**Hand-over after the visit: indoor camera quadcopter**

The customer packs ready-to-fly sets for a large hobby-goods manufacturer, who reopens the price every year. They need a micro whoop: a palm-size ducted quadcopter that beginners fly indoors by the live picture from its camera. They want 30,000 a year. It is a cheap product. After flying well, price weighs most, and that includes minutes on the assembly line.

What they need:

- 65 mm class, measured diagonally between rotor axes.
- It must fit the set's tray, 95 x 95 x 55 mm high, with battery, aerial and leads in place.
- At most 40 g ready to fly.
- 3.5 minutes of flight on a charge, with full lift of at least 1.5 times the take-off weight.
- Battery: the single-cell stick they already stock, 3.7 V, 300 mAh, 30C. The body is 60 x 11.5 x 6 mm, with a two-pole PH 2.0 connector standing 4 mm out of one end. Users change it by hand and charge it off the craft.
- Goggles and hand controller are fixed: analogue NTSC video at 5.8 GHz, 25 mW class, and control at 2.4 GHz. Both links must hold for 40 m across a sports hall.
- Flight boards must interchange with their spares, which mount on a 25.5 mm square of holes.
- Beginners hit walls, furniture and people. A hand or curtain that touches the craft from the side must not meet a blade. It must fly on after a 1.5 m drop onto a hard floor.
- Users must be able to replace a worn motor without soldering.

Use is in dry rooms at normal temperature.

We have the usual base for this trade: machining, sheet metal, printing, plastics and rubber moulding, die casting, composite cutting and board assembly, plus trade suppliers of motors, cells, cameras, radio parts, connectors and fasteners.

## Design

## What a 33 g craft has to survive

I aim for 33 g, 8 g of it the cell. Hover then asks 33 / 4 = 8.3 g from each rotor, and the 1.5 ratio asks 12.4 g.

The hard case is the drop: 0.033 kg x 9.81 x 1.5 m = 0.49 J. If a duct gives 5 mm, the mean force is about 97 N and the deceleration 300 g. Flight loads are tiny beside this, so crashes shape the structure.

A charge holds 3.7 V x 0.3 Ah = 1.1 Wh. Over 3.5 minutes that allows 19 W, or about 5 A.

## Fitting four ducts round a 25.5 mm board

A 65 mm diagonal puts the rotor axes on a 46 mm square. Heights are from the floor, and the nose points to -y.

| Choice | Taken | Alternative | Why it loses |
|---|---|---|---|
| Board | turned 45 degrees, corners between the ducts | square to the craft | its holes, 18 mm from the middle, would fall inside the duct lips, which begin at 14.5 mm |
| Propeller | 31 mm | 40 mm, which the tray allows | its lip of about 45 mm would reach in to 10 mm from the middle; the board needs 14.1 mm |
| Cell | below the board | between board and transmitter | adds height and shuts the cell under the canopy |
| Motors | brushed | brushless | four three-phase bridges need 24 switches instead of 4 |
| Structure | one moulding | cut plate with separate guards | more pieces and joints to assemble |
| Video aerial | lying out over the tail | upright | it would take the knocks when the craft rolls over |

The motors hang from z = 19.8 down to 3.8 mm, so the cell's space at z = 10.5 to 16.5 costs no height. The board lies at 22.4, the transmitter at 27.8, the lens centre at 42.6 and the crown at 47.7 mm.

## Lift, torque and current

I choose 7 x 16 mm coreless motors of 19,000 rpm/V, which is 0.5 mN m per ampere. The propeller sits directly on the 0.8 mm shaft, with no reducer.

| Per rotor | Needed | Available |
|---|---|---|
| Lift | 8.3 g hover, 12.4 g full | 15 to 20 g, estimated |
| Torque in hover | 1.0 x 8.3 / 15 = 0.55 mN m | 0.8 mN m rated |
| Torque at full lift | 1.0 mN m | 1.0 mN m at 2 A |
| Speed at 2 A | about 44,000 rpm, estimated | (4.2 - 2 x 0.79 ohm, with leads) x 19,000 = 50,000 rpm on a full cell; 40,000 rpm at 3.7 V; less when all four motors pull the cell down |

The motor's two bronze bushes guide the shaft, and its thrust washer takes the lift.

At full throttle the motors draw 4 x 2 = 8 A. The electronics add about 0.7 A, and the cell gives 300 mAh x 30C = 9 A. That leaves 3% on estimates, and a full cell can drive the motors past 2 A, so it isn't shown to be enough. If the measured draw passes 9 A, the firmware must cap the throttle, and the lift must suffice at that cap.

The blades run 0.7 mm inside the duct at their tips. The tips stay below 23.5 mm, under the lip at 24.3 mm, so the duct wall guards them from the side. Nearer the hub the blades rise about 1.3 mm above the lip, where a finger could meet them. Lower blades would cost lift, and at 40,000 rpm 15 x (40 / 44)² = 12.4 g leaves none to spare. So a wall 2 mm high stands on each lip outside the canopy and tops the blades by 2 - 1.3 = 0.7 mm. It ends short of the canopy, which needs room to slide forward off the lens. What the wall costs in lift will show in the lift test. At 50,000 rpm a blade of about 0.05 g, centred 9 mm out, pulls with 0.00005 x 0.009 x 5,236² = 12 N. Over a root of about 4.2 mm² that is 3 MPa.

## A frame that bends instead of breaking

Polypropylene is light and bends in a crash. The frame is estimated at 4.5 g; in polycarbonate it would be 4.5 x 1.20 / 0.90 = 6.0 g. Duct walls are about 0.6 mm, with three struts to each motor sleeve. Ties 2.3 mm deep join neighbouring lips.

Each can is pressed into a 6.92 mm bore. The bore opens upward with its draft, so two crush ribs, 6.8 mm across, grip in the collar. Warm polypropylene creeps, and a drop pulls with a mean of 0.003 x 9.81 x 300 = 9 N and a peak of about twice that; the grip that remains is to be measured. A ledge in the foot backs up the motor when the propeller is pressed on.

The board floats on silicone grommets, which keep motor vibration from its gyro. Its long edges have about 0.8 mm of play to the lips.

## Holding the cell without a strap

The cell slides from the rear into a hoop 10 mm long, under two rails that keep it off the USB socket. The hoop's floor is a leaf spring with a 0.4 mm ridge. At an estimated 27 N/mm it presses with about 10 N and holds the cell with about 4.5 N. That is easy by hand, but 4.5 / (0.008 x 9.81) is only 57 g of deceleration.

## Camera, radios and canopy

The craft flies forward nose down, so the camera looks up by 20 degrees. Its barrel snaps into two jaws, with an estimated 3 N to pull it out. The camera weighs 1.3 g, and 300 g of deceleration asks 3.8 N. A rib in the canopy's crown therefore lies 0.1 mm above the sensor board and keeps the camera down.

The video dipole lies mostly outside the canopy and ends about level with the ducts. Its neck snaps into a saddle, so a knock doesn't reach the solder joints. The receiver's aerial is 31 mm of wire, a quarter wave at 2.4 GHz, standing up inside the dome.

The canopy is waisted between the rotors and stays at least 1.5 mm outside their sweep in plan.

## Pieces, materials and moulds

At 30,000 a year, moulds pay for every plastic piece. I spend steel on shapes that need few slides: where the mould halves meet in an opening, the faces lean, mostly by 3 degrees.

| Piece | Material | Process and what it asks |
|---|---|---|
| Frame | PP | injection moulding; one slide, for the hoop |
| Canopy | PP | injection moulding; parts at the skirt, no slide |
| Camera mount | PP | injection moulding; open below the snaps, no slide |
| Propellers, 2 + 2 | PA6 | injection moulding; one mould for each hand |
| Flight board | FR4 | etched, placed and reflowed; six layers |
| Transmitter board | FR4 | etched, placed and reflowed; four layers |

Our moulders fill polycarbonate only from 1 mm, and the blades are 0.62 to about 0.7 mm, so they are nylon. Nylon swells when damp. I hold the propeller bore to 0.71 to 0.77 mm, so that even the widest starts 0.03 mm tight.

Bought: motors in both hands, camera, cell, aerial, connectors, grommets, rubber bands and six 1.2 mm thread-forming screws.

## Leads, assembly and service

Each motor's pair of 0.6 mm leads leaves through a notch in the foot, rises under a rubber band and follows the inner strut to a socket under the board. Two 1.5 mm wires loop from the cell's plug to the board. Five thin wires link the board to the transmitter, and three link the camera.

1. Press in the motors and fit the bands.
2. Set the flight board on its posts, with its wires already soldered on.
3. Pass the harness through the camera mount's window and fix the mount with two screws. Fix the transmitter with two more and plug in the harness.
4. Snap in the camera and push in its plug, then those of the motors.
5. Hook the canopy over the lens and drive its two screws.
6. Press on the propellers and slide in the cell.

Nothing is soldered in the frame. To change a motor, take out the cell, pull off the propeller, unplug the motor from below, slip off the band and push the can up from the sleeve's windows, as the foot is closed. There is no switch; pulling the battery plug isolates everything.

## Check against the customer's list

| Target | Verdict |
|---|---|
| 65 mm diagonal | met |
| Tray 95 x 95 x 55 mm | met: 82 x 83 x 48 mm, with aerial and lead loop |
| 40 g | met by the mass budget: 33 g |
| 3.5 minutes | to be tested; the mean draw must stay under 19 W |
| Lift 1.5 times weight | to be tested; 4 x 15 / 33 = 1.8 estimated at 44,000 rpm, which a sagging cell won't reach; 40,000 rpm gives only 1.5, and below that the motor or the blades must change |
| Stocked cell, changed by hand | met at nominal size: 11.5 mm in an 11.6 mm hoop, 4.5 N to pull; the hoop must yet be matched to the cells' spread and swelling |
| Video and control, 40 m | to be tested |
| 25.5 mm hole square, boards interchange | holes met; the customer must supply the spares' outline and sockets before the fit can be judged |
| Blades guarded from the side | met for a flat hand: the walls on the lips top the blades by 0.7 mm; a fingertip pressed into the gaps between wall and canopy, and a soft curtain, are to be tested, and if either meets a blade, the walls must become higher or longer, and longer ones need another way on for the canopy |
| Flies on after a 1.5 m drop | not met end-on, as the cell slides at 57 g and the drop gives 300 g; the rest is to be tested |
| Motor change without soldering | met; how often a sleeve grips again is to be tested |
| 30,000 a year at a low price | process suits the volume; not costed, nor are the minutes on the line |

Trade-offs, of which the first three can't stay as they are:

- The cell can slide in a hard end-on hit, because more grip would make it stiff to change. The frame needs a broad stop ahead of the foil pouch and a finger-released catch behind the cap, each good for 2 x 0.008 x 9.81 x 300 = 47 N, as the force of a springy duct peaks at about twice its mean; that may cost a second slide, and how a frame with 0.6 mm duct walls carries such a load has to be worked out.
- Flight current is above the lasting ratings of the battery and motor plugs, for 3.5 minutes at a time. Their heating must be measured in back-to-back flights; if it is too high, the motor plugs need heavier contacts, which the spare flight boards must take as well, and the customer must be asked for another plug on the cell.
- On a full cell a blocked motor takes 4.2 / 0.79 ohm = 5.3 A, and only firmware stops it. The flight board needs an overcurrent cut-off for each motor that works without the processor; its delay has to be worked out from how fast a blocked winding heats, and must outlast a burst of throttle, which starts nearly as high.
- Brushes wear, so motors are spares.
- The flat that gives the board its play thins each lip to about 0.15 mm at one spot on its top edge. The first mouldings must show that it fills.

The model that follows has none of these changes yet. Next:

1. Draw the cell's stop and catch, and add the cut-off to the circuit. Release waits for all three.
2. Measure the plugs, the full-throttle current and the motors' grip, cost pieces and assembly, and run the tests and settle the other points still open in the customer's list. Release waits for these too.

design.py (build123d, millimetres) builds the pieces and their assembly, and ends with product, the parts list, where each made piece names the folder of its shop programs. Its other words: bodies: what moves as one, the first standing still; joins: how the copies of a body hold; joints: a tree, each at 0 in the pose drawn; cables: drawn only; order: each copy with the way it comes from, and how far; show: about six seconds of the product at work; yearly: how many are made in a year; spec: the ratings, loads, sizes and flows of such a product; drives: what moves each axis; balances: it walks, flies, swims or balances; tolerances: datums, sizes and fits that matter, by piece. Part 1 of 2:

FILE: design.py
"""65 mm brushed whoop: a ducted camera quadcopter. The nose points to -y, the craft's left side to +x."""
import functools
import math

from build123d import *


# Rotor square
DIAGONAL = 65
ARM = DIAGONAL / 2
HALF = ARM / math.sqrt(2)
# name: (bearing of the motor from the centre, hand: 1 anticlockwise, bearing of the first blade)
ROTORS = {"front left": (-45, -1, 12), "front right": (-135, 1, 52), "rear right": (135, -1, 72), "rear left": (45, 1, 102)}

# Frame
WALL = 0.6
DRAFT, BORE_DRAFT = math.tan(math.radians(1)), math.tan(math.radians(0.7))
SHUT_OFF = 3  # degrees from the pull: the lean of every edge along which the halves of a mould shut on each other
SHUT_LEAN = math.tan(math.radians(SHUT_OFF))
DUCT_BOTTOM, DUCT_TOP = 16.5, 24.3
DUCT_R, LIP_R = 16.1, 18
LIP_EDGE, FLARE_Z = 0.6, 21.8
GUARD_TOP, GUARD_SPAN = 26.3, 125  # the wall on a lip tops the blades near the hub; it reaches this many degrees to either side and leaves the canopy its way
DECK = 19.2  # top of the struts, sleeves and ribs
STRUTS, STRUT_W = 3, 0.8
RIB_W = 0.7
BRIDGE_APEX, BRIDGE_R, BRIDGE_W, BRIDGE_BOTTOM = 29.2, 10.6, 1.7, 22
SLEEVE_R, SLEEVE_BORE = 4.3, 6.92  # the drafted bore is this tight twice: at the foot of the straps and of the collar
CRUSH_SPAN, CRUSH_W, CRUSH_DRAFT = 6.8, 0.6, math.tan(math.radians(0.55))  # two crush ribs in the collar, above the windows, are 0.2 mm tight on the can
FOOT_R, FOOT_HOLLOW_R, FOOT_FLOOR = 4.1, 2.35, 0.85  # the hollow leaves a ledge that backs up the motor's cap
WINDOW_W, WINDOW_TOP = 5.3, 11.8
WINDOW_SPLAY = 15  # the sides of a window open outward, so that the straps' edges stay nearly upright at the shut-off's lean
NOTCH_W, NOTCH_Z = 1.7, 1.4  # way out for the motor leads
FOOT_LEAN = math.tan(math.radians(5))  # of the foot's sides in the windows, where the mould's narrow blade for the notch shuts off
LEAD_IN, GRIP = 0.2, 0.04  # GRIP: the interference of a bought plug
BOARD_HOLES = 25.5  # the 25.5 mm square of whoop flight boards
POST = BOARD_HOLES / math.sqrt(2)
POST_R, PIN_R, PILOT_D, POST_SHOULDER = 1.8, 1.25, 0.95, 21.3
PEG_D, PEG_Z, PEG_TIP = 1.2, 22, 24.2
TAB_X, TAB_W, TAB_TOP = 21.6, 4, 22.9
HOOP_W, HOOP_H, HOOP_R = 11.6, 6, 0.4  # takes a 1S stick cell
HOOP_LENGTH, HOOP_WALL, HOOP_DRAFT = 10, 0.7, 0.1  # the opening is this much wider at the rear, where the cell goes in
PIP_H, PIP_W, PIP_CREST = 0.4, 2, 4  # the floor is a leaf spring, drawn relaxed; the cell bends it by the pip's height: about 10 N, which hold it with 4.5 N
RAIL_X, SHOULDER_T = 4.4, 1  # two rails roof the cell from the front cross wall to the rear one and keep it off the USB socket
BOARD_PLAY = 0.8  # between the frame and the edges of the soft-mounted board
HOOP_FLOOR = DUCT_BOTTOM - HOOP_H

# Coreless motor 0716
MOTOR_D, MOTOR_LENGTH, MOTOR_Z = 7, 16, 3.8
CAN_WALL, CAP_D, CAP_H = 0.5, 6.6, 1.1
CAP_RIM_D, CAP_RIM_H = 6.8, 0.6  # the cap's rim shows in the sleeve's windows
SHAFT_D, SHAFT_FROM, SHAFT_OUT = 0.8, 0.6, 5.3
TUBE_D, TUBE_NECK_D, TUBE_FROM = 2.2, 1.9, 4.4
BUSH_D, BUSH_LENGTH, BUSH_PLAY = 1.6, 1.4, 0.03
MAGNET_D, MAGNET_TO = 4.2, 13.7
COIL_D, COIL_BORE, COIL_FROM, COIL_TO = 5.75, 4.5, 2.8, 14.9
HUB_DISC_FROM, HUB_DISC_TO, HUB_STEM_D = 3.3, 4, 1.2
COMMUTATOR_D, COMMUTATOR_FROM, SEGMENTS = 1.5, 1.2, 5
WASHER_D, WASHER_T = 1.8, 0.3
BRUSH_T, BRUSH_H, BRUSH_LENGTH, BRUSH_Z, BRUSH_ROOT = 0.05, 0.7, 3.4, 1.5, 1.7
BRUSH_PRELOAD = 0.05  # the leaf is drawn relaxed; the commutator bends it back this far
BRUSH_Y = COMMUTATOR_D / 2 - BRUSH_PRELOAD
BAND_Z, BAND_T, BAND_H = 12, 0.4, 0.7

# Propeller, from the underside of its hub
PROP_Z, BLADES = 20.2, 3
HUB_R, HUB_FOOT_R, HUB_WAIST, HUB_H, HUB_WALL = 3.45, 3.3, 5.6, 9.9, 0.7
BOSS_R, PROP_BORE, PROP_LEAD_IN = 1.1, 0.75, 1.7  # pressed on the standard 0.8 mm shaft over 3 mm
PROP_BORE_BAND = [-0.04, 0.02]  # the widest bore stays tight when the nylon is damp and warm
CAMBER = 0.05
# aerofoil: share of the chord from the trailing edge, share of the greatest thickness
AEROFOIL = [(0, 0.5), (0.08, 0.8), (0.25, 0.96), (0.65, 1), (0.88, 0.94), (0.96, 0.78), (1, 0.45)]
# guide points of the blade: distance from the axis, y and z of the leading and of the trailing edge, greatest thickness
BLADE = [(2.2, 1.7, 5.0, -2.0, 1.0, 0.75), (4.8, 3.9, 5.3, -1.8, 1.0, 0.7), (8, 3.8, 4.6, -1.8, 1.2, 0.65), (11.5, 3.2, 3.5, -1.8, 1.5, 0.64),
         (14.9, 2.1, 2.9, -1.8, 1.7, 0.62), (15.4, 1.5, 2.7, -1.4, 1.9, 0.62)]

# Canopy
SKIRT_Z = 25
CANOPY_WALL = 0.7
# height and the guide points (x, y) of its left half, from the nose to the tail
CANOPY = [
    (SKIRT_Z, [(4.9, -25.0), (6.7, -16.5), (10.3, -10.2), (16.8, -6.8), (20.2, -4.0), (20.2, 3.9), (16.6, 6.7), (9.4, 10.1), (5.1, 16.3), (4.2, 28.7)]),
    (27.5, [(4.8, -23.7), (6.6, -16.0), (10.1, -10.0), (16.2, -6.5), (19.2, -3.6), (19.2, 3.5), (16.0, 6.4), (9.0, 9.7), (5.0, 15.8), (4.1, 28.1)]),
    (30.3, [(4.7, -22.0), (6.4, -15.5), (9.5, -9.7), (14.7, -5.6), (17.5, -2.6), (17.5, 2.6), (14.5, 5.6), (8.3, 9.0), (4.3, 14.8), (2.7, 26.5)]),
    (31.6, [(4.6, -21.3), (6.3, -15.3), (9.0, -9.6), (12.2, -5.1), (13.8, -2.1), (13.8, 2.5), (12.0, 5.3), (7.7, 8.5), (3.9, 13.4), (2.2, 21.7)]),
    (35.5, [(4.9, -19.5), (6.3, -14.7), (8.5, -9.3), (11.3, -4.9), (12.8, -1.9), (12.8, 2.2), (10.9, 4.8), (6.9, 7.1), (3.6, 10.4), (2.0, 13.8)]),
    (41.1, [(5.3, -17.0), (6.5, -13.4), (8.0, -9.1), (10.0, -5.2), (11.3, -2.6), (11.3, 0.6), (9.6, 2.7), (6.2, 4.3), (3.3, 5.4), (1.3, 6.0)]),
    (45.9, [(4.3, -15.4), (5.7, -12.6), (6.7, -9.2), (7.4, -6.4), (7.6, -4.2), (7.3, -2.1), (6.3, -0.6), (4.6, 0.3), (2.7, 0.7), (0.9, 0.8)]),
    (47.7, [(2.0, -13.4), (3.6, -11.8), (4.1, -9.7), (4.2, -7.8), (4.0, -6.2), (3.7, -4.9), (3.1, -3.8), (2.4, -3.1), (1.5, -2.7), (0.5, -2.5)]),
    (47.7, [(0, -8)] * 10)]
LOBE = [(14, 6.9), (19, 5.9), (22.3, 3.8), (23.8, 0)]  # half of a flat side lobe
LOBE_Z, LOBE_ROUND, LOBE_BLEND = SKIRT_Z + CANOPY_WALL, 0.3, 0.5
SEAT_R, SEAT_DRAFT, SEAT_ROUND = 2.1, 2, 0.8
TAIL_Y, TAIL_LEAN = 23.8, 10
LENS_HOLE_D, LENS_HOLE_DEPTH = 10.9, 5
SCREW_HOLE_D = 1.4
KEEPER_W, KEEPER_PLAY = 0.6, 0.1  # a rib in the crown lies over the sensor board and keeps the camera in its jaws

# Camera, along its axis back from the front of the lens
LENS_Y, LENS_Z, CAMERA_TILT = -17.2, 42.6, 20
BEZEL_D, BEZEL_LENGTH, PUPIL_D = 10.5, 3.6, 3.6
LENS_DISH = [(2.3, -0.8), (2.4, -1), (3.3, -0.9), (3.4, -0.6), (4.2, -0.5), (4.4, 0)]  # radius and depth of the steps round the glass
BARREL_D, HOLDER_FROM, HOLDER_W = 8, 9, 9.6  # M8 lens
SENSOR_BOARD_AT, SENSOR_BOARD_W = 12, 12.5
LENS = Pos(0, LENS_Y, LENS_Z) * Rot(90 - CAMERA_TILT, 0, 0)

# Boards and what carries them
PCB = 0.8
GROMMET_D, GROMMET_WAIST_D, GROMMET_FLANGE = 4.4, 3.2, 1.1
GROMMET_SQUEEZE = 0.15  # of each flange, between the shoulder and the foot or screw above it
BOARD_Z = POST_SHOULDER + GROMMET_FLANGE
PIN_TOP = BOARD_Z + PCB + GROMMET_FLANGE
BOARD_W, BOARD_TURN, EAR_R, EAR_FILLET = 28.2, 45, 2.7, 2
SOCKET_X, SOCKET_Y = 10.6, 2.9
SOCKET_L, SOCKET_W, SOCKET_H = 4.25, 3.2, 4.2  # Molex PicoBlade, 1.25 mm, two poles
PLUG_L, PLUG_W, PLUG_H, PLUG_FLOOR, MOTOR_PITCH = 3.25, 2.2, 4, 0.9, 1.25
USB_Y, USB_L, USB_W, USB_H = -10.8, 7.5, 2.5, 4.9  # micro USB B for set-up only, reached from below with the battery out
BATTERY_PAD_X, BATTERY_PAD_Y = 3.6, 12.4
HARNESS = {"+5V": "red", "GND": "black", "CAM": "yellow", "VIDEO": "green", "VTX_CTL": "blue"}
HARNESS_PITCH, HARNESS_Y, HARNESS_SLACK = 1.5, -6.6, 2
RX_PAD = (-11.6, 6.3)  # of the receiver's aerial: 31 mm of wire, a quarter wave at 2.4 GHz
RX_WAY = [((0.6, -0.8, 5), (0.2, -0.35, 1)), ((2.2, -4.6, 13), (0.25, -0.4, 1)), ((6, -6.8, 20), (1, -0.3, 0.8)), ((14, -7, 21.4), (1, 0, 0))]  # steps from the pad, and headings

# Camera mount
MOUNT_T, MOUNT_FOOT_R, MOUNT_REACH, MOUNT_LAP = 0.7, 2.3, 14.85, 13.7  # the feet reach in under the plate to MOUNT_LAP
FOOT_RELIEFS, RELIEF_R = [(13.3, 0.3), (-0.3, 13.7)], 1.2  # the left and the rear foot keep clear of the flight board's cut-off chip and its transistor
MOUNT_Z = PIN_TOP + MOUNT_T
MOUNT_TOP = MOUNT_Z + MOUNT_T
PEDESTAL_FRONT, PEDESTAL_REAR, PEDESTAL_WALL, PEDESTAL_TOP = -15.5, -8.3, 0.9, 37.9
JAW_T, JAW_REAR, JAW_UP = 1.3, -9.7, 3.5  # UP: above the lens axis
JAW_BEVEL, JAW_BEVEL_LENGTH = 0.7, 2.2  # of the outer front edges, across and along the lens axis: room for the canopy's nose
BARB_ANGLE, BARB_PRELOAD, JAW_MOUTH = 35, 0.1, 6.5  # the barbs bear on the barrel this far above its widest line and pull it down
MOUNT_OUTLINE = [(5.7, PEDESTAL_FRONT), (6.1, -12), (MOUNT_REACH, -2.6), (MOUNT_REACH, 1.8), (6.3, 9.1), (3.3, 15.9)]
MOUNT_WINDOW = [(3.6, PEDESTAL_REAR), (3.6, -4.2), (10.2, -4.2), (12.6, -1.4), (12.6, 1), (4.6, 7.8), (3.4, 9.8)]
FIN, FIN_Z = [(4.8, -12), (14.3, -2)], (34, 27.4)  # ends in the plan, and height at each end
REAR_RIB = [(14.3, -2), (14.3, 1.3), (5.7, 8.6), (2.7, 15.3)]
SADDLE_Y, SADDLE_LENGTH, SADDLE_T, SADDLE_MOUTH, SADDLE_PINCH = 12.8, 2.4, 0.7, 1.7, 0.05

# Transmitter
VTX_L, VTX_W, VTX_Y, VTX_Z, VTX_CORNER, VTX_CHAMFER = 18, 14, 1.2, 27.8, 1, 2
VTX_BOSSES = [(5, -5.8), (-5, -5.8)]
SUR_PITCH, SUR_W, SUR_H, SUR_END, SUR_WALL, SUR_MATED = 0.8, 2, 3, 1.5, 0.3, 3.9  # JST SUR, 0.8 mm, upright
VIDEO_SOCKETS, SUR_TURN = {"Harness": (len(HARNESS), 5, 0.6), "Camera": (3, -5, 1.4)}, 90  # poles, x, y

# Video aerial: its lead lies on the middle line, and the dipole leans to the left from the root of its bulb
AERIAL_Y, AERIAL_Z, AERIAL_SKEW = 20.3, 27.2, 16
COAX_D, COAX_FROM, NECK_D, NECK_FROM, JOINT_LENGTH = 1.2, 6.6, 2.4, 10.3, 3  # along y
BULB_D, BULB_FROM, BULB_TO, WHIP_D, WHIP_TO = 4.5, 0.6, 6.6, 2.8, 21.4

# Screws
HEAD_D, HEAD_H = 3.1, 0.9
SCREW_D, SCREW_PITCH, CANOPY_SCREW, BOARD_SCREW, VTX_SCREW = 1.2, 0.4, 5, 4, 3.5

# Battery in its hoop
CELL_LENGTH, CELL_W, CELL_REAR = 60, 11.5, 30
CELL_CAP, CELL_CAP_PROUD = 7, 0.2
CELL_Z = HOOP_FLOOR + HOOP_H / 2
PH_W, PH_H, PH_OUT, PH_PITCH, PH_WALL, PH_BACK = 4.7, 3.4, 4, 2, 0.6, 2.5  # JST PH, 2.0 mm, two poles
PH_PIN_D, PH_PIN_FROM, TERMINAL_W, TERMINAL_H = 0.5, 1, 0.9, 1.2

# Wires over their insulation
MOTOR_WIRE, POWER_WIRE, SIGNAL_WIRE = 0.6, 1.5, 0.4

BASE = (Align.CENTER, Align.CENTER, Align.MIN)
TOP = (Align.CENTER, Align.CENTER, Align.MAX)


def turned(*points):
    """A solid of revolution about z from the corners (r, z) of its half section."""
    with BuildPart() as solid:
        with BuildSketch(Plane.XZ):
            with BuildLine():
                Polyline(*points, close=True)
            make_face()
        revolve()
    return solid.part


def sleeve(outside, bore, low, high):
    return turned((bore / 2, low), (outside / 2, low), (outside / 2, high), (bore / 2, high))


def rod(d, low, high):
    return sleeve(d, 0, low, high)


def both_sides(half):
    return [*half, *((-x, y) for x, y in reversed(half))]


def blend(four, t):
    """A point of the smooth curve that four guide points steer, 0 <= t <= 1."""
    weights = ((1 - t) ** 3, 3 * t ** 3 - 6 * t * t + 4, -3 * t ** 3 + 3 * t * t + 3 * t + 1, t ** 3)
    return [sum(w * value for w, value in zip(weights, column)) / 6 for column in zip(*four)]


def steered(guides, t):
    """A point of the smooth curve from the first guide point to the last; t counts guide points."""
    guides = [[2 * a - b for a, b in zip(*guides[:2])], *guides, [2 * b - a for a, b in zip(*guides[-2:])]]
    first = min(max(math.floor(t), 0), len(guides) - 4)
    return blend(guides[first:first + 4], t - first)


def rib(start, end, width, low=DUCT_BOTTOM, high=DECK):
    """An upright wall between two points of the plan; it has its width at the bottom and widens upward."""
    a, b = Vector(*start), Vector(*end)
    with BuildPart() as wall:
        with BuildSketch(Plane(a, x_dir=Vector(0, 0, 1).cross(b - a), z_dir=b - a)):
            top = width / 2 + DRAFT * (high - low)
            Polygon((-width / 2, low), (width / 2, low), (top, high), (-top, high), align=None)
        extrude(amount=(b - a).length)
    return wall.part


# ---------------------------------------------------------------- frame

def at_motors():
    return PolarLocations(ARM, 4, start_angle=45)


def duct_air(into_wall=0.0):
    """The passage through a duct, narrowest at the deck, with its bell mouth."""
    r = DUCT_R + into_wall
    with BuildPart() as air:
        with BuildSketch(Plane.XZ):
            with BuildLine():
                throat = Polyline((0, DUCT_TOP), (0, DUCT_BOTTOM), (r + DRAFT * (DECK - DUCT_BOTTOM), DUCT_BOTTOM), (r, DECK), (r + DRAFT * (FLARE_Z - DECK), FLARE_Z))
                mouth = TangentArc(throat @ 1, (LIP_R - WALL + into_wall, DUCT_TOP), tangent=throat % 1)
                Line(mouth @ 1, throat @ 0)
            make_face()
        revolve()
    return air.part


def duct_body():
    r = DUCT_R + WALL
    with BuildPart() as body:
        with BuildSketch(Plane.XZ):
            with BuildLine():
                side = Polyline((LIP_R, DUCT_TOP - LIP_EDGE), (LIP_R, DUCT_TOP), (0, DUCT_TOP), (0, DUCT_BOTTOM), (r, DUCT_BOTTOM), (r + DRAFT * (FLARE_Z - DUCT_BOTTOM), FLARE_Z))
                Spline(side @ 1, side @ 0, tangents=(side % 1, (1, 0.9)))
            make_face()
        revolve()
    return body.part


def lip_guard():
    """The low wall on a lip that keeps fingers off the blades near the hub; +x points outward."""
    inner, outer = LIP_R - WALL - 0.15, LIP_R - 0.05
    with BuildPart() as guard:
        with BuildSketch(Plane.XZ):
            Polygon((inner, DUCT_TOP - 0.2), (outer, DUCT_TOP - 0.2), (outer - 0.05, GUARD_TOP), (inner + 0.05, GUARD_TOP), align=None)
        revolve(revolution_arc=2 * GUARD_SPAN)
    return Rot(0, 0, -GUARD_SPAN) * guard.part


def board_room():
    width = BOARD_W + 2 * BOARD_PLAY - 2 * SHUT_LEAN * (BOARD_Z + PCB - DECK)
    with BuildPart() as room:
        with BuildSketch(Plane.XY.offset(DECK)):
            Rectangle(width, width, rotation=BOARD_TURN)
        extrude(amount=DUCT_TOP - DECK + 1, taper=-SHUT_OFF)
    return room.part


def board_bay():
    """The open room between the four lips, from the deck up; a flat on each lip leaves the flight board its play."""
    height = DUCT_TOP - DECK + 1
    with BuildPart() as bay:
        with BuildSketch(Plane.XY.offset(DECK)):
            Rectangle(2 * PEG_TIP + 1, 2 * PEG_TIP + 1)
        extrude(amount=height, taper=-SHUT_OFF)
        with Locations((0, 0, DECK)), at_motors():
            Cone(LIP_R + 0.05 + SHUT_LEAN * height, LIP_R + 0.05, height, align=BASE, mode=Mode.SUBTRACT)
        add(board_room())
    return bay.part


def sleeve_room():
    """The motor's seat with its lead-in and crush ribs, the hollow of the foot and the notch for the leads; +x points outward."""
    r = SLEEVE_BORE / 2
    with BuildPart() as room:
        with BuildSketch(Plane.XZ):
            with BuildLine():
                seat = Polyline((0, FOOT_FLOOR), (0, DECK), (r + LEAD_IN + 0.05, DECK), (r + BORE_DRAFT * (DECK - WINDOW_TOP), DECK - 2 * LEAD_IN), (r, WINDOW_TOP),
                                (r - 0.06, MOTOR_Z), (FOOT_HOLLOW_R, MOTOR_Z))
                Spline(seat @ 1, seat @ 0, tangents=((-0.05, -1), (-1, 0)), tangent_scalars=(1.2, 1.2))
            make_face()
        revolve()
        with BuildPart():
            with Locations((0, 0, MOTOR_Z)):
                Cone(r, r + BORE_DRAFT * (DECK - MOTOR_Z), DECK - MOTOR_Z, align=BASE)
            Box(2 * SLEEVE_R, WINDOW_W - 1, DECK, align=BASE, mode=Mode.SUBTRACT)
        with BuildPart():
            add(rib((0, 0), (-r, 0), NOTCH_W, low=NOTCH_Z, high=MOTOR_Z))
            Cylinder(r - 0.08, DECK, align=BASE, mode=Mode.INTERSECT)
        with BuildSketch(Plane.XZ):
            crest, top = CRUSH_SPAN / 2, DECK - 1.3
            Polygon((crest - 0.01, MOTOR_Z), (SLEEVE_R, MOTOR_Z), (SLEEVE_R, DECK - 0.5), (crest + LEAD_IN, DECK - 0.5), (crest + CRUSH_DRAFT * (top - WINDOW_TOP), top), (crest, WINDOW_TOP), align=None)
            mirror(about=Plane.YZ)
        extrude(amount=CRUSH_W / 2, both=True, mode=Mode.SUBTRACT)
    return room.part


def sleeve_windows():
    """A window toward the centre and one away from it leave two straps. Their backs lean in from the collar's bore and become the sides of the foot."""
    splay, reach, back = math.tan(math.radians(WINDOW_SPLAY)), SLEEVE_R + 1, CRUSH_SPAN / 2 - 0.02
    waist = WINDOW_W / 2 - splay * math.sqrt(sleeve_radius(WINDOW_TOP) ** 2 - (WINDOW_W / 2) ** 2)
    half = waist + SHUT_LEAN * WINDOW_TOP * math.hypot(1, splay)
    wide, ledge = half + splay * reach, back - SHUT_LEAN * (WINDOW_TOP - MOTOR_Z)
    with BuildPart() as windows:
        with BuildSketch():
            Polygon((0, -half), (reach, -wide), (reach, wide), (0, half), (-reach, wide), (-reach, -wide), align=None)
        extrude(amount=WINDOW_TOP, taper=SHUT_OFF)
        add(turned((0, 0), (ledge - FOOT_LEAN * MOTOR_Z, 0), (ledge, MOTOR_Z), (back, WINDOW_TOP), (0, WINDOW_TOP)), rotation=(0, 0, 90), mode=Mode.SUBTRACT)
    return windows.part


def motor_sleeve():
    """The collar and the round foot, before the seat and the windows are cut."""
    with BuildPart() as holder:
        with BuildSketch(Plane.XZ):
            with BuildLine():
                side = Polyline((0, 0), (0, DECK), (SLEEVE_R, DECK), (FOOT_R, FOOT_R))
                RadiusArc(side @ 1, side @ 0, FOOT_R)
            make_face()
        revolve()
    return holder.part


def bridge():
    """The hollow-backed tie between two neighbouring lips, on +x."""
    centre = BRIDGE_APEX + BRIDGE_R
    span = math.degrees(math.atan2(HALF, centre - HALF))
    with BuildPart() as tie:
        with BuildSketch(Plane.XZ):
            inner, edge = BRIDGE_R + BRIDGE_W, DUCT_TOP - LIP_EDGE
            Polygon((inner - RIB_W - 0.05, BRIDGE_BOTTOM), (inner - 0.05, BRIDGE_BOTTOM), (inner, edge), (inner, DUCT_TOP), (BRIDGE_R, DUCT_TOP), (BRIDGE_R, edge), align=None)
        revolve(revolution_arc=2 * span)
    return Pos(centre, 0) * Rot(0, 0, 180 - span) * tie.part


def post():
    with BuildPart() as pillar:
        add(turned((0, DUCT_BOTTOM), (PIN_R - 0.3, DUCT_BOTTOM), (POST_R + 0.05, DECK), (POST_R, POST_SHOULDER), (PIN_R, POST_SHOULDER),
                   (PIN_R - 0.03, PIN_TOP - LEAD_IN), (PIN_R - 0.1, PIN_TOP), (0, PIN_TOP)))
    return pillar.part


def pilot_hole(low, high):
    return turned((0, low), (PILOT_D / 2 - 0.025, low), (PILOT_D / 2 + 0.025, high - LEAD_IN), (PILOT_D / 2 + 0.15, high), (0, high))


def side_peg():
    """A bracket beyond the side post with the peg for a clip-on canopy, on +x."""
    with BuildPart() as bracket:
        with BuildSketch(Plane.XY.offset(DECK)):
            with Locations((POST, 0)):
                Rectangle(TAB_X + RIB_W / 2 - POST, 2 * PIN_R, align=(Align.MIN, Align.CENTER))
        extrude(amount=RIB_W)
        with BuildSketch(Plane.XY.offset(DECK)):
            with Locations((TAB_X, 0)):
                Rectangle(RIB_W + 0.1, TAB_W, align=(Align.MIN, Align.CENTER))
        extrude(amount=TAB_TOP - DECK, taper=1)
        with BuildSketch(Plane.YZ.offset(TAB_X + RIB_W / 2)):
            with Locations((0, PEG_Z)):
                Circle(PEG_D / 2)
        extrude(amount=PEG_TIP - TAB_X - RIB_W / 2)
        chamfer(bracket.edges().sort_by(Axis.X)[-1], LEAD_IN)
    return bracket.part


def hoop_section(grow, top):
    """The battery's opening, grown at the sides and the floor."""
    with BuildSketch() as section:
        half, floor = HOOP_W / 2 + grow, HOOP_FLOOR - grow
        lean = BORE_DRAFT * (top - floor)
        Polygon((-half, floor), (half, floor), (half + lean, top), (-half - lean, top), align=None)
        fillet(section.vertices().group_by(Axis.Y)[0], HOOP_R + grow)
    return section.sketch


def hoop_room():
    """The way for the cell through the hoop, under the rails."""
    with BuildPart() as room:
        for y, grow in ((-HOOP_LENGTH / 2, 0), (HOOP_LENGTH / 2, HOOP_DRAFT)):
            with BuildSketch(Plane.XZ.offset(-y)):
                add(hoop_section(grow, DUCT_BOTTOM))
        loft(ruled=True)
    return room.part


def between_rails():
    """The opening between the rails over the hoop."""
    return rib((0, -HOOP_LENGTH / 2), (0, HOOP_LENGTH / 2), 2 * RAIL_X - RIB_W)


def hoop_pip():
    """A low ridge along the hoop's floor, ramped toward both ends."""
    with BuildPart() as pip:
        with BuildSketch(Plane.YZ):
            Polygon(*both_sides([(HOOP_LENGTH / 2 - 0.1, HOOP_FLOOR - 2 * HOOP_DRAFT), (PIP_CREST / 2, HOOP_FLOOR + PIP_H)]), align=None)
        extrude(amount=PIP_W / 2, both=True)
    return pip.part


def battery_hoop():
    with BuildPart() as hoop:
        with BuildSketch(Plane.XZ):
            add(hoop_section(HOOP_WALL + HOOP_DRAFT, DUCT_BOTTOM + SHOULDER_T))
        extrude(amount=HOOP_LENGTH / 2, both=True)
        add(hoop_room(), mode=Mode.SUBTRACT)
        add(hoop_pip())
    return hoop.part


@functools.cache
def make_frame():
    with BuildPart() as frame:
        # cross walls under the posts, and ribs that carry the inner struts on to the battery rails
        with PolarLocations(0, 4):
            add(rib((POST, -HALF / 2), (POST, HALF / 2), RIB_W, high=DUCT_TOP - LIP_EDGE))
            add(rib((RAIL_X + 0.1, RAIL_X + 0.1), (HALF, HALF), RIB_W, high=DUCT_TOP - LIP_EDGE))
        add(board_bay(), mode=Mode.SUBTRACT)
        with PolarLocations(0, 2):
            add(rib((RAIL_X, -POST), (RAIL_X, POST), RIB_W))
        add(battery_hoop())
        add(between_rails(), mode=Mode.SUBTRACT)
        # ducts and the bridges between them
        with at_motors():
            add(duct_body())
        with PolarLocations(0, 4):
            add(bridge())
        with at_motors():
            add(duct_air(), mode=Mode.SUBTRACT)
        add(board_room(), mode=Mode.SUBTRACT)
        # walls on the lips, outside the canopy
        with at_motors():
            add(lip_guard())
        # struts and motor sleeves
        with at_motors():
            add(motor_sleeve())
            with PolarLocations(0, STRUTS, start_angle=180):
                add(rib((SLEEVE_BORE / 2, 0), (DUCT_R + WALL / 2, 0), STRUT_W))
            add(sleeve_room(), mode=Mode.SUBTRACT)
            add(sleeve_windows(), mode=Mode.SUBTRACT)
        # the front and side walls rise to the board; the rear one stays low for the battery lead
        with BuildSketch(Plane.XY.offset(DECK)):
            with PolarLocations(POST, 3, start_angle=180, angular_range=270):
                Rectangle(RIB_W + 0.05, HALF / 2)
        extrude(amount=POST_SHOULDER - 0.3 - DECK, taper=1)
        # posts for the flight board
        with PolarLocations(0, 2):
            add(side_peg())
        with PolarLocations(POST, 4):
            add(post())
            add(pilot_hole(DECK, PIN_TOP), mode=Mode.SUBTRACT)
    return frame.part


# ---------------------------------------------------------------- propellers

def blade_stations():
    return [steered(BLADE, k / 3) for k in range(3 * len(BLADE) - 2)]


def on_camber(station, hand, share):
    """A point of a section's mean line, from the trailing edge at 0 to the leading edge at 1."""
    x, lead_y, lead_z, trail_y, trail_z, _ = station
    trail, lead = Vector(x, hand * trail_y, trail_z), Vector(x, hand * lead_y, lead_z)
    return trail + (lead - trail) * share + Vector(0, 0, 4 * share * (1 - share) * CAMBER * (lead - trail).length)


def blade(hand):
    sections = []
    for station in blade_stations():
        chord = on_camber(station, hand, 1) - on_camber(station, hand, 0)
        half = Vector(0, 0, station[-1] / 2 * chord.length / abs(chord.Y))
        back, face = ([on_camber(station, hand, share) + half * side * depth for share, depth in AEROFOIL] for side in (1, -1))
        shares = [share for share, _ in AEROFOIL]
        sections.append(Wire([Edge.make_spline(back, parameters=shares), Edge.make_line(back[-1], face[-1]), Edge.make_spline(face, parameters=shares), Edge.make_line(face[0], back[0])]))
    return Solid.make_loft(sections)


def hub_room():
    """The ring-shaped hollow round the boss, and the bore for the shaft with its lead-in."""
    bore, depth = PROP_BORE / 2, MOTOR_Z + MOTOR_LENGTH + SHAFT_OUT - PROP_Z
    inner = HUB_FOOT_R - HUB_WALL
    with BuildPart() as room:
        add(turned((BOSS_R, 0), (inner + 0.1, 0), (inner, HUB_WAIST + 0.6), (BOSS_R + 0.5, HUB_H - 1.9), (BOSS_R + 0.1, HUB_H - 1.9)))
        add(turned((0, 0), (bore + LEAD_IN, 0), (SHAFT_D / 2 + 0.02, 2 * LEAD_IN), (SHAFT_D / 2 + 0.005, PROP_LEAD_IN - LEAD_IN), (bore, PROP_LEAD_IN), (bore, depth), (0, depth)))
    return room.part


@functools.cache
def propeller(hand):
    with BuildPart() as prop:
        with BuildSketch(Plane.XZ):
            with BuildLine():
                side = Polyline((0, HUB_H), (0, 0), (HUB_FOOT_R, 0), (HUB_R, HUB_WAIST))
                Spline(side @ 1, (0.58 * HUB_R, HUB_H - 1.4), side @ 0, tangents=((-0.03, 1), (-1, 0)), tangent_scalars=(1, 0.7))
            make_face()
        revolve()
        with PolarLocations(0, BLADES):
            add(blade(hand))
        add(hub_room(), mode=Mode.SUBTRACT)
    return prop.part


def make_propeller_cw():
    return propeller(-1)


def make_propeller_ccw():
    return propeller(1)


# ---------------------------------------------------------------- canopy

def canopy_point(around, up):
    """The canopy's skin: around counts guide points from the nose, up counts rows from the skirt."""
    ring = [blend([(*both_sides(half)[(math.floor(around) + k) % (2 * len(half))], z) for k in range(-1, 3)], around % 1) for z, half in CANOPY]
    return Vector(*steered(ring, up))


@functools.cache
def dome(inset=0.0):
    """The four-lobed dome, or with an inset the room inside it, which is open below the skirt."""
    count, rows, step = len(CANOPY[0][1]), len(CANOPY) - 1, 0.01
    last, sections = 3 * rows - 1, []
    levels = {0: SKIRT_Z - inset, last: CANOPY[-1][0] - inset}
    for k in range(last + 1):
        up, points = k / 3, []
        for around in (count - 0.5 + i / 2 for i in range(4 * count)):
            point = canopy_point(around, up)
            normal = (canopy_point(around + step, up) - canopy_point(around - step, up)).cross(canopy_point(around, up + step) - point).normalized()
            point -= normal * inset
            points.append(Vector(point.X, point.Y, levels.get(k, point.Z)))
        sections.append(Wire([Edge.make_spline(points, periodic=True, parameters=list(range(len(points) + 1)))]))
    return Solid.make_loft(sections)


def screw_seat(radius, floor):
    """The recess in a side lobe, open toward +x."""
    with BuildPart() as seat:
        with BuildSketch(Plane.XY.offset(floor)):
            SlotCenterToCenter(10, 2 * radius)
        with BuildSketch(Plane.XY.offset(floor + 10)):
            SlotCenterToCenter(10, 2 * (radius + 10 * math.tan(math.radians(SEAT_DRAFT))))
        loft(ruled=True)
    return Pos(POST + 5, 0) * seat.part


def behind_tail():
    with BuildPart() as cut:
        with Locations((0, TAIL_Y, SKIRT_Z)):
            Box(20, 20, 30, rotation=(TAIL_LEAN, 0, 0), align=(Align.CENTER, Align.MIN, Align.CENTER))
    return cut.part


def lens_opening(reach=5):
    return LENS * rod(LENS_HOLE_D, -LENS_HOLE_DEPTH, reach)


def side_lobes():
    with BuildPart() as lobes:
        with BuildSketch(Plane.XY.offset(SKIRT_Z)):
            with BuildLine():
                edge = Spline(*LOBE, *((x, -y) for x, y in LOBE[-2::-1]))
                other = mirror(edge, Plane.YZ)
                Line(edge @ 0, other @ 0)
                Line(edge @ 1, other @ 1)
            make_face()
        extrude(amount=CANOPY_WALL, dir=(0, 0, 1))
        fillet(lobes.edges().group_by(Axis.Z)[-1].filter_by(GeomType.BSPLINE), LOBE_ROUND)
    return lobes.part


@functools.cache
def canopy_skin():
    with BuildPart() as skin:
        add(dome())
        add(side_lobes())
        with PolarLocations(0, 2):
            add(screw_seat(SEAT_R, LOBE_Z), mode=Mode.SUBTRACT)
        # the rim of each seat is rounded, then the dome is blended into the lobes
        rims = skin.edges().filter_by(GeomType.BSPLINE).filter_by(lambda edge: abs(abs((edge @ 0.5).X) - POST) < 2 * SEAT_R and (edge @ 0.5).Z > LOBE_Z + 0.02)
        fillet(rims, SEAT_ROUND)
        feet = skin.edges().filter_by(lambda edge: all(abs((edge @ t).Z - LOBE_Z) < 0.01 for t in (0, 0.5, 1)))
        fillet(feet.sort_by(lambda edge: abs((edge @ 0.5).X))[:-2], LOBE_BLEND)
        add(behind_tail(), mode=Mode.SUBTRACT)
    return skin.part


def on_camera(up, back):
    """(y, z) of a point above the lens axis and behind the lens's front."""
    point = (LENS * Pos(0, up, -back)).position
    return point.Y, point.Z


def keeper_rib():
    """Its lower edge lies along the lens axis, so that it slides over the sensor board as the canopy goes on."""
    up, crown = SENSOR_BOARD_W / 2 + KEEPER_PLAY, CANOPY[-1][0]
    front, rear, ramp = on_camera(up, HOLDER_FROM), on_camera(up, SENSOR_BOARD_AT + PCB + 0.2), on_camera(up + 0.4, SENSOR_BOARD_AT + PCB + 0.8)
    with BuildPart() as keeper:
        with BuildSketch(Plane.YZ):
            Polygon((front[0] - 1.5, crown), front, rear, ramp, (ramp[0] + 0.3, crown), align=None)
        extrude(amount=KEEPER_W, both=True)
        add(rib((0, front[0] - 2), (0, ramp[0] + 1), KEEPER_W, low=rear[1] - 0.1, high=crown), mode=Mode.INTERSECT)
    return keeper.part


@functools.cache
def canopy_room():
    with BuildPart() as room:
        add(dome(CANOPY_WALL))
        with PolarLocations(0, 2):
            add(screw_seat(SEAT_R + CANOPY_WALL - 0.05, SKIRT_Z - 1), mode=Mode.SUBTRACT)
        add(keeper_rib(), mode=Mode.SUBTRACT)
    return room.part


@functools.cache
def make_canopy():
    with BuildPart() as canopy:
        add(canopy_skin())
        add(canopy_room(), mode=Mode.SUBTRACT)
        add(lens_opening(), mode=Mode.SUBTRACT)
        with Locations((0, 0, SKIRT_Z)), PolarLocations(POST, 2):
            Cylinder(SCREW_HOLE_D / 2, 4, mode=Mode.SUBTRACT)
    return canopy.part


# ---------------------------------------------------------------- camera mount

def along_lens(half):
    """A bar along the lens axis, from the left half (x, up) of its section."""
    with BuildPart() as bar:
        with BuildSketch(Plane(LENS)):
            Polygon(*both_sides(half), align=None)
        extrude(amount=2 * SENSOR_BOARD_AT, both=True)
    return bar.part


def barb_up(x):
    """How far above the lens axis the underside of a barb lies."""
    angle = math.radians(BARB_ANGLE)
    return (BARREL_D / 2 - BARB_PRELOAD - x * math.cos(angle)) / math.sin(angle)


def pedestal_room():
    """The inside of the pedestal, from the plate up to the barbs."""
    middle, length = (PEDESTAL_FRONT + PEDESTAL_REAR) / 2, PEDESTAL_REAR - PEDESTAL_FRONT - 2 * PEDESTAL_WALL
    with BuildPart() as room:
        for z in (PIN_TOP, LENS_Z + JAW_UP):
            lean = 2 * BORE_DRAFT * (z - LENS_Z)
            with BuildSketch(Plane.XY.offset(z)), Locations((0, middle)):
                Rectangle(BARREL_D - lean, length - lean - 0.3)
        loft(ruled=True)
        add(along_lens([(BARREL_D, -LENS_Z), (BARREL_D, barb_up(BARREL_D)), (JAW_MOUTH / 2, barb_up(JAW_MOUTH / 2))]), mode=Mode.INTERSECT)
    return room.part


def pedestal_blank():
    """The pedestal before it is hollowed. The jaws' rear edges lean forward, and the front wall ends under the barrel."""
    tilt, outside = math.tan(math.radians(CAMERA_TILT)), BARREL_D / 2 + JAW_T
    (face_y, face_z), (ledge_y, ledge_z) = on_camera(JAW_UP, BEZEL_LENGTH + 0.05), on_camera(-HOLDER_W / 2, HOLDER_FROM)
    on_ledge = lambda y: (y, ledge_z - (y - ledge_y) * tilt)
    top_y = JAW_REAR - SHUT_LEAN * (face_z - ledge_z)
    with BuildPart() as blank:
        with BuildSketch(Plane.YZ):
            Polygon((PEDESTAL_FRONT, MOUNT_TOP), (PEDESTAL_REAR, MOUNT_TOP), on_ledge(PEDESTAL_REAR - 0.1), on_ledge(JAW_REAR), (top_y, face_z - (top_y - face_y) * tilt),
                    (face_y, face_z), (PEDESTAL_FRONT + 0.15, face_z + (PEDESTAL_FRONT + 0.15 - face_y) / tilt), align=None)
        extrude(amount=2 * outside, both=True)
        with BuildSketch(Plane.XZ):
            Polygon(*both_sides([(outside + BORE_DRAFT * (face_z - MOUNT_TOP), MOUNT_TOP), (outside, face_z)]), align=None)
        extrude(amount=POST, mode=Mode.INTERSECT)
        with BuildSketch(Plane.XY.offset(PEDESTAL_TOP)), Locations((0, PEDESTAL_FRONT)):
            Rectangle(BARREL_D + 0.2, 2 * (PEDESTAL_WALL + 0.2))
        extrude(amount=face_z - PEDESTAL_TOP, taper=-SHUT_OFF, mode=Mode.SUBTRACT)
        with BuildSketch(Plane(LENS * Pos(0, JAW_UP + 1, -BEZEL_LENGTH) * Rot(90, 0, 0))):
            Polygon((outside - JAW_BEVEL, 0), (outside + JAW_BEVEL, -2 * JAW_BEVEL_LENGTH), (outside + JAW_BEVEL, 0), align=None)
            mirror(about=Plane.YZ)
        extrude(amount=face_z - MOUNT_TOP, mode=Mode.SUBTRACT)
    return blank.part


def pedestal():
    """A hollow post. The barrel lies on its front wall and the lens holder's flat on its rear wall; its sides rise as two jaws, on whose front edges the bezel bears."""
    with BuildPart() as stand:
        add(pedestal_blank())
        add(pedestal_room(), mode=Mode.SUBTRACT)
        # the barrel's seat in the front wall, and the mouth with its lead-in
        add(LENS * rod(BARREL_D, -BEZEL_LENGTH - 1.3, 0) & along_lens([(BARREL_D, -BARREL_D), (BARREL_D, 0)]), mode=Mode.SUBTRACT)
        tip = barb_up(JAW_MOUTH / 2)
        add(along_lens([(JAW_MOUTH / 2, 0), (JAW_MOUTH / 2 + 0.01, tip + 0.3), (BARREL_D / 2 + 0.2, JAW_UP + 0.1)]), mode=Mode.SUBTRACT)
    return stand.part


def fin():
    """From the pedestal's side down to the left foot."""
    (start, end), (high, low) = FIN, FIN_Z
    way = Vector(*end) - Vector(*start)
    with BuildPart() as web:
        for z, reach, width in ((MOUNT_TOP, 1, MOUNT_T + 0.15), (low, 1, MOUNT_T + 0.1), (high, 0.1, MOUNT_T - 0.05)):
            with BuildSketch(Plane((*start, z), x_dir=way, z_dir=(0, 0, 1))):
                Rectangle(way.length * reach, width, align=(Align.MIN, Align.CENTER))
        loft(ruled=True)
    return web.part


def saddle_ends():
    """The saddle's length, which shortens upward."""
    with BuildPart() as span:
        with BuildSketch(Plane.XY.offset(PIN_TOP)), Locations((0, SADDLE_Y)):
            Rectangle(4 * NECK_D, SADDLE_LENGTH + 2 * SHUT_LEAN * (MOUNT_TOP - PIN_TOP))
        extrude(amount=AERIAL_Z + NECK_D - PIN_TOP, taper=SHUT_OFF)
    return span.part


def saddle_room():
    """The aerial's seat between the two jaws, open downward through the plate."""
    r = NECK_D / 2 - SADDLE_PINCH
    with BuildPart() as room:
        with BuildSketch(Plane.XZ.offset(-SADDLE_Y)):
            with Locations((0, AERIAL_Z)):
                Circle(r)
            Polygon(*both_sides([(r + 0.05, PIN_TOP), (r, AERIAL_Z)]), align=None)
        extrude(amount=SADDLE_LENGTH, both=True)
        add(saddle_ends(), mode=Mode.INTERSECT)
    return room.part


def saddle():
    """Two jaws snap over the aerial's neck and hold it on a sill before and behind them, so that a knock on the aerial doesn't reach its solder joints."""
    top, outside = AERIAL_Z + NECK_D / 2 + 0.3, NECK_D / 2 + SADDLE_T
    with BuildPart() as clip:
        with BuildSketch(Plane.XZ.offset(-SADDLE_Y)):
            Polygon(*both_sides([(outside, MOUNT_TOP), (outside - 0.05, top)]), align=None)
            Polygon(*both_sides([(SADDLE_MOUTH / 2, MOUNT_TOP), (SADDLE_MOUTH / 2 + 0.02, top - 0.45), (NECK_D / 2 + 0.1, top)]), align=None, mode=Mode.SUBTRACT)
        extrude(amount=SADDLE_LENGTH, both=True)
        add(saddle_ends(), mode=Mode.INTERSECT)
        with Locations((0, SADDLE_Y, MOUNT_TOP)), GridLocations(0, SADDLE_LENGTH + 2 * MOUNT_T, 1, 2):
            Box(2 * outside, MOUNT_T, AERIAL_Z - NECK_D / 2 - MOUNT_TOP, align=BASE)
    return clip.part


@functools.cache
def make_camera_mount():
    with BuildPart() as mount:
        # plate with a window for the harness
        with BuildSketch(Plane.XY.offset(MOUNT_Z)) as plate:
            Polygon(*both_sides(MOUNT_OUTLINE), align=None)
            Polygon(*both_sides(MOUNT_WINDOW), align=None, mode=Mode.SUBTRACT)
            fillet(plate.vertices().filter_by(lambda corner: corner.Y > PEDESTAL_FRONT + 0.1), 0.8)
        extrude(amount=MOUNT_T)
        add(pedestal())
        # two fins carry a knock on the lens to the side feet
        add(fin())
        add(mirror(fin(), Plane.YZ, mode=Mode.PRIVATE))
        # the transmitter lies on two ribs that run from the side feet to the rear foot, and is screwed to two bosses that are tied to the pedestal
        boss_x, boss_y = VTX_BOSSES[0]
        with BuildSketch(Plane.XY.offset(MOUNT_TOP)):
            for start, end in (*zip(REAR_RIB, REAR_RIB[1:]), ((boss_x, PEDESTAL_REAR - 0.3), (boss_x, boss_y))):
                SlotCenterPoint((Vector(start) + Vector(end)) / 2, end, MOUNT_T)
            mirror(about=Plane.YZ)
        extrude(amount=VTX_Z - MOUNT_TOP, dir=(0, 0, 1))
        with Locations(*VTX_BOSSES):
            add(turned((0, MOUNT_Z), (PIN_R + 0.05, MOUNT_Z), (PIN_R, VTX_Z), (0, VTX_Z)))
            add(pilot_hole(MOUNT_Z, VTX_Z), mode=Mode.SUBTRACT)
        add(saddle())
        # a foot on each post; the front one widens under the pedestal
        with BuildSketch(Plane.XY.offset(PIN_TOP)):
            with PolarLocations(POST, 4):
                Circle(MOUNT_FOOT_R)
                Polygon((0, MOUNT_FOOT_R - 0.1), (MOUNT_LAP - POST, MOUNT_FOOT_R + 0.9), (MOUNT_LAP - POST, -MOUNT_FOOT_R - 0.9), (0, 0.1 - MOUNT_FOOT_R), align=None)
            Polygon(*both_sides([(MOUNT_FOOT_R / 2, -POST - 1.8), (BARREL_D / 2 + 0.9, PEDESTAL_FRONT), (BARREL_D / 2 + 0.9, -MOUNT_LAP)]), align=None)
            with PolarLocations(POST, 4):
                Circle(SCREW_HOLE_D / 2, mode=Mode.SUBTRACT)
            with Locations(*FOOT_RELIEFS):
                Circle(RELIEF_R, mode=Mode.SUBTRACT)
        extrude(amount=MOUNT_T)
        add(saddle_room(), mode=Mode.SUBTRACT)
        add(pedestal_room(), mode=Mode.SUBTRACT)
    return mount.part

# ---------------------------------------------------------------- boards

def make_flight_board():
    with BuildPart() as board:
        with BuildSketch() as outline:
            Rectangle(BOARD_W - 2 * EAR_R, BOARD_W)
            Rectangle(BOARD_W, BOARD_W - 2 * EAR_R)
            with GridLocations(BOARD_HOLES, BOARD_HOLES, 2, 2):
                Circle(EAR_R)
            fillet(outline.vertices().filter_by(lambda v: abs(max(abs(v.X), abs(v.Y)) - BOARD_W / 2) < 0.01), EAR_FILLET)
            with GridLocations(BOARD_HOLES, BOARD_HOLES, 2, 2):
                Circle(GROMMET_WAIST_D / 2, mode=Mode.SUBTRACT)
        extrude(amount=PCB)
    return board.part


def make_transmitter_board():
    with BuildPart() as board:
        with BuildSketch() as outline:
            with Locations((0, VTX_Y)):
                Rectangle(VTX_W, VTX_L)
            chamfer(outline.vertices().group_by(Axis.Y)[-1], VTX_CHAMFER)
            fillet(outline.vertices(), VTX_CORNER)
            with Locations(*VTX_BOSSES):
                Circle(SCREW_HOLE_D / 2, mode=Mode.SUBTRACT)
        extrude(amount=PCB)
    return board.part


# ---------------------------------------------------------------- bought: the motor, from the rear face of its cap

def make_motor_can():
    r, collar = MOTOR_D / 2, TUBE_D / 2 + CAN_WALL
    with BuildPart() as can:
        add(turned((CAP_D / 2, CAP_RIM_H), (r, CAP_RIM_H), (r, MOTOR_LENGTH), (TUBE_D / 2, MOTOR_LENGTH), (TUBE_D / 2, MOTOR_LENGTH - BUSH_LENGTH), (collar, MOTOR_LENGTH - BUSH_LENGTH),
                   (collar, MOTOR_LENGTH - CAN_WALL), (r - CAN_WALL, MOTOR_LENGTH - CAN_WALL), (r - CAN_WALL, CAP_H), (CAP_D / 2, CAP_H)))
        fillet(can.edges().filter_by(GeomType.CIRCLE).group_by(Axis.Z)[-1].sort_by(SortBy.RADIUS)[-1], CAN_WALL + 0.1)
    return can.part


def make_motor_tube():
    return turned((BUSH_D / 2, TUBE_FROM), (TUBE_NECK_D / 2, TUBE_FROM), (TUBE_NECK_D / 2, MAGNET_TO), (TUBE_D / 2, MAGNET_TO), (TUBE_D / 2, MOTOR_LENGTH), (BUSH_D / 2, MOTOR_LENGTH))


def make_motor_magnet():
    return sleeve(MAGNET_D, TUBE_NECK_D, TUBE_FROM, MAGNET_TO)


def make_motor_bush():
    return sleeve(BUSH_D, SHAFT_D + BUSH_PLAY, 0, BUSH_LENGTH)


def motor_cap(hand):
    """Its two posts hold the brushes so that they trail on the commutator."""
    with BuildPart() as cap:
        add(turned((0, 0), (CAP_RIM_D / 2, 0), (CAP_RIM_D / 2, CAP_RIM_H), (CAP_D / 2, CAP_RIM_H), (CAP_D / 2, CAP_H), (COMMUTATOR_D, CAP_H), (COMMUTATOR_D, SHAFT_FROM), (0, SHAFT_FROM)))
        with BuildSketch(Plane.XY.offset(CAP_H)):
            with PolarLocations(0, 2), Locations((hand * BRUSH_ROOT, BRUSH_Y + BRUSH_T)):
                Rectangle(1, 0.7, align=(Align.CENTER, Align.MIN))
        extrude(amount=BRUSH_Z + BRUSH_H - CAP_H)
    return cap.part


def make_motor_cap():
    return motor_cap(1)


def make_motor_cap_cw():
    return motor_cap(-1)


def make_motor_brush():
    with BuildPart() as brush:
        with Locations((0, BRUSH_Y, BRUSH_Z)):
            Box(BRUSH_LENGTH, BRUSH_T, BRUSH_H, align=(Align.CENTER, Align.MIN, Align.MIN))
    return brush.part


def make_motor_shaft():
    with BuildPart() as shaft:
        with Locations((0, 0, SHAFT_FROM)):
            Cylinder(SHAFT_D / 2, MOTOR_LENGTH + SHAFT_OUT - SHAFT_FROM, align=BASE)
        chamfer(shaft.edges().filter_by(GeomType.CIRCLE), 0.15)
    return shaft.part


def make_motor_winding():
    return sleeve(COIL_D, COIL_BORE, COIL_FROM, COIL_TO)


def make_motor_hub():
    return turned((SHAFT_D / 2, COMMUTATOR_FROM), (HUB_STEM_D / 2, COMMUTATOR_FROM), (HUB_STEM_D / 2, HUB_DISC_FROM), (COIL_BORE / 2, HUB_DISC_FROM), (COIL_BORE / 2, HUB_DISC_TO), (SHAFT_D / 2, HUB_DISC_TO))


def make_motor_commutator():
    """Five bars, each with a riser out to the winding."""
    with BuildPart() as commutator:
        add(sleeve(COMMUTATOR_D, HUB_STEM_D, COMMUTATOR_FROM, HUB_DISC_FROM))
        with Locations((0, 0, HUB_DISC_FROM)), PolarLocations(HUB_STEM_D / 2, SEGMENTS):
            Box((COIL_BORE - HUB_STEM_D) / 2, 0.4, 0.15, align=(Align.MIN, Align.CENTER, Align.MAX))
        with PolarLocations(COMMUTATOR_D / 2, SEGMENTS, start_angle=180 / SEGMENTS):
            Box(0.4, 0.08, 2 * HUB_DISC_TO, mode=Mode.SUBTRACT)
    return commutator.part


def make_motor_washer():
    return sleeve(WASHER_D, SHAFT_D, HUB_DISC_TO, HUB_DISC_TO + WASHER_T)


# ---------------------------------------------------------------- bought: the rest

def sleeve_radius(z):
    return FOOT_R + (SLEEVE_R - FOOT_R) * (z - FOOT_R) / (DECK - FOOT_R)


LEAD_R = sleeve_radius(BAND_Z) + MOTOR_WIRE / 2 + 0.1


def band_outline(grow):
    r, nose = sleeve_radius(BAND_Z) + grow, MOTOR_WIRE + 0.1 + grow
    slant = math.asin((r - nose) / LEAD_R)
    with BuildSketch() as outline:
        with BuildLine():
            way = Vector(-math.sin(slant), math.cos(slant))
            a, b = way * r, way * nose - Vector(LEAD_R, 0)
            Line(a, b)
            ThreePointArc(b, (-LEAD_R - nose, 0), (b.X, -b.Y))
            Line((b.X, -b.Y), (a.X, -a.Y))
            ThreePointArc((a.X, -a.Y), (r, 0), a)
        make_face()
    return outline.sketch


def make_rubber_band():
    """As stretched round a sleeve and its two leads."""
    with BuildPart() as band:
        with BuildSketch():
            add(band_outline(BAND_T))
            add(band_outline(0), mode=Mode.SUBTRACT)
        extrude(amount=BAND_H, dir=(0, 0, 1))
    return band.part


def make_grommet():
    """At its free height."""
    bore, waist, rim = PIN_R - 0.04, GROMMET_WAIST_D / 2, GROMMET_D / 2
    low, high = -GROMMET_SQUEEZE, PIN_TOP - POST_SHOULDER + GROMMET_SQUEEZE
    return turned((bore, low), (rim - 0.3, low), (rim, low + 0.3), (rim, GROMMET_FLANGE), (waist, GROMMET_FLANGE), (waist, GROMMET_FLANGE + PCB),
                  (rim, GROMMET_FLANGE + PCB), (rim, high - 0.3), (rim - 0.3, high), (bore, high))


def screw(length):
    """Thread-forming screw with a flanged, cross-recessed head."""
    with BuildPart() as fastener:
        add(turned((0, -length), (SCREW_D / 2 - 0.25, -length), (SCREW_D / 2, 0.5 - length), (SCREW_D / 2, 0), (HEAD_D / 2, 0), (HEAD_D / 2, 0.3),
                   (HEAD_D / 2 - 0.35, 0.35), (HEAD_D / 2 - 0.45, HEAD_H - 0.2), (HEAD_D / 2 - 0.75, HEAD_H), (0, HEAD_H)))
        for side in (Plane.XZ, Plane.YZ):
            with BuildSketch(side):
                Polygon(*both_sides([(0.25, 0.1), (0.8, HEAD_H + 0.1)]), align=None)
            extrude(amount=0.17, both=True, mode=Mode.SUBTRACT)
    return fastener.part


def make_canopy_screw():
    return screw(CANOPY_SCREW)


def make_board_screw():
    return screw(BOARD_SCREW)


def make_transmitter_screw():
    return screw(VTX_SCREW)


def make_lens_barrel():
    r = BEZEL_D / 2
    return turned((PUPIL_D / 2, -0.7), *LENS_DISH, (r - 0.25, 0), (r, -0.25), (r, -BEZEL_LENGTH), (BARREL_D / 2, -BEZEL_LENGTH),
                  (BARREL_D / 2, 1 - SENSOR_BOARD_AT), (PUPIL_D / 2, 1 - SENSOR_BOARD_AT))


def make_lens_glass():
    with BuildPart() as glass:
        with BuildSketch(Plane.XZ):
            with BuildLine():
                side = Polyline((0, -0.3), (0, -BEZEL_LENGTH), (PUPIL_D / 2, -BEZEL_LENGTH), (PUPIL_D / 2, -0.8))
                RadiusArc(side @ 1, side @ 0, -PUPIL_D)
            make_face()
        revolve()
    return glass.part


def make_lens_holder():
    with BuildPart() as holder:
        with BuildSketch(Plane.XY.offset(-SENSOR_BOARD_AT)):
            RectangleRounded(HOLDER_W, HOLDER_W, 1)
        extrude(amount=1.5)
        with BuildSketch(Plane.XY.offset(-SENSOR_BOARD_AT)):
            Circle(HOLDER_W / 2 - 0.1)
        extrude(amount=SENSOR_BOARD_AT - HOLDER_FROM)
        Cylinder(BARREL_D / 2, SENSOR_BOARD_AT, align=TOP, mode=Mode.SUBTRACT)
    return holder.part


def make_sensor_board():
    """With the 1/4 inch sensor on its front, and regulator and crystal on its back."""
    with BuildPart() as board:
        with BuildSketch(Plane.XY.offset(-SENSOR_BOARD_AT)):
            RectangleRounded(SENSOR_BOARD_W, SENSOR_BOARD_W, 1.5)
        extrude(amount=-PCB)
        with Locations((0, 0, -SENSOR_BOARD_AT)):
            Box(5.4, 4.6, 0.7, align=BASE)
        with Locations((0, 0, -SENSOR_BOARD_AT - PCB)), GridLocations(5, 0, 2, 1):
            Box(2.9, 2, 0.8, align=TOP)
    return board.part


def make_video_aerial():
    """From the root of its bulb; the lead runs toward -y."""
    coax, neck, bulb, whip = COAX_D / 2, NECK_D / 2, BULB_D / 2, WHIP_D / 2
    with BuildPart() as aerial:
        with BuildSketch(Plane.XY.rotated((0, 0, -AERIAL_SKEW))):
            with BuildLine():
                root = Polyline((0, WHIP_TO), (0, 0), (neck + 0.1, 0), (bulb, BULB_FROM + 1.2), (bulb, BULB_TO - 1.6))
                shoulder = Spline(root @ 1, (whip, BULB_TO + 1.4), tangents=((0, 1), (0, 1)))
                shaft = Line(shoulder @ 1, (whip, WHIP_TO - 0.6))
                tip = TangentArc(shaft @ 1, (whip - 0.6, WHIP_TO), tangent=(0, 1))
                Line(tip @ 1, root @ 0)
            make_face()
        revolve(axis=Axis((0, 0, 0), Vector(0, 1, 0).rotate(Axis.Z, -AERIAL_SKEW)))
        with BuildSketch():
            with Locations((0, -AERIAL_Y)):
                Polygon((0, COAX_FROM), (coax, COAX_FROM), (coax, NECK_FROM), (neck, NECK_FROM + 0.5), (neck, AERIAL_Y + 1), (0, AERIAL_Y + 1), align=None)
        revolve(axis=Axis.Y)
        with Locations((0, COAX_FROM - AERIAL_Y, 0)):
            Box(COAX_D + 0.6, JOINT_LENGTH, VTX_Z - AERIAL_Z, align=(Align.CENTER, Align.MIN, Align.MIN))
    return aerial.part


def sur_length(poles):
    return (poles - 1) * SUR_PITCH + 2 * SUR_END


def sur_socket(poles):
    """Stands on the board; the slot keys the plug."""
    with BuildPart() as socket:
        Box(sur_length(poles), SUR_W, SUR_H, align=BASE)
        with Locations((0, 0, 2 * SUR_WALL)):
            Box(sur_length(poles) - SUR_END, SUR_W - 2 * SUR_WALL, SUR_H, align=BASE, mode=Mode.SUBTRACT)
        with Locations((0, SUR_W / 2, SUR_H / 2)):
            Box(1, SUR_W, SUR_H, align=BASE, mode=Mode.SUBTRACT)
    return socket.part
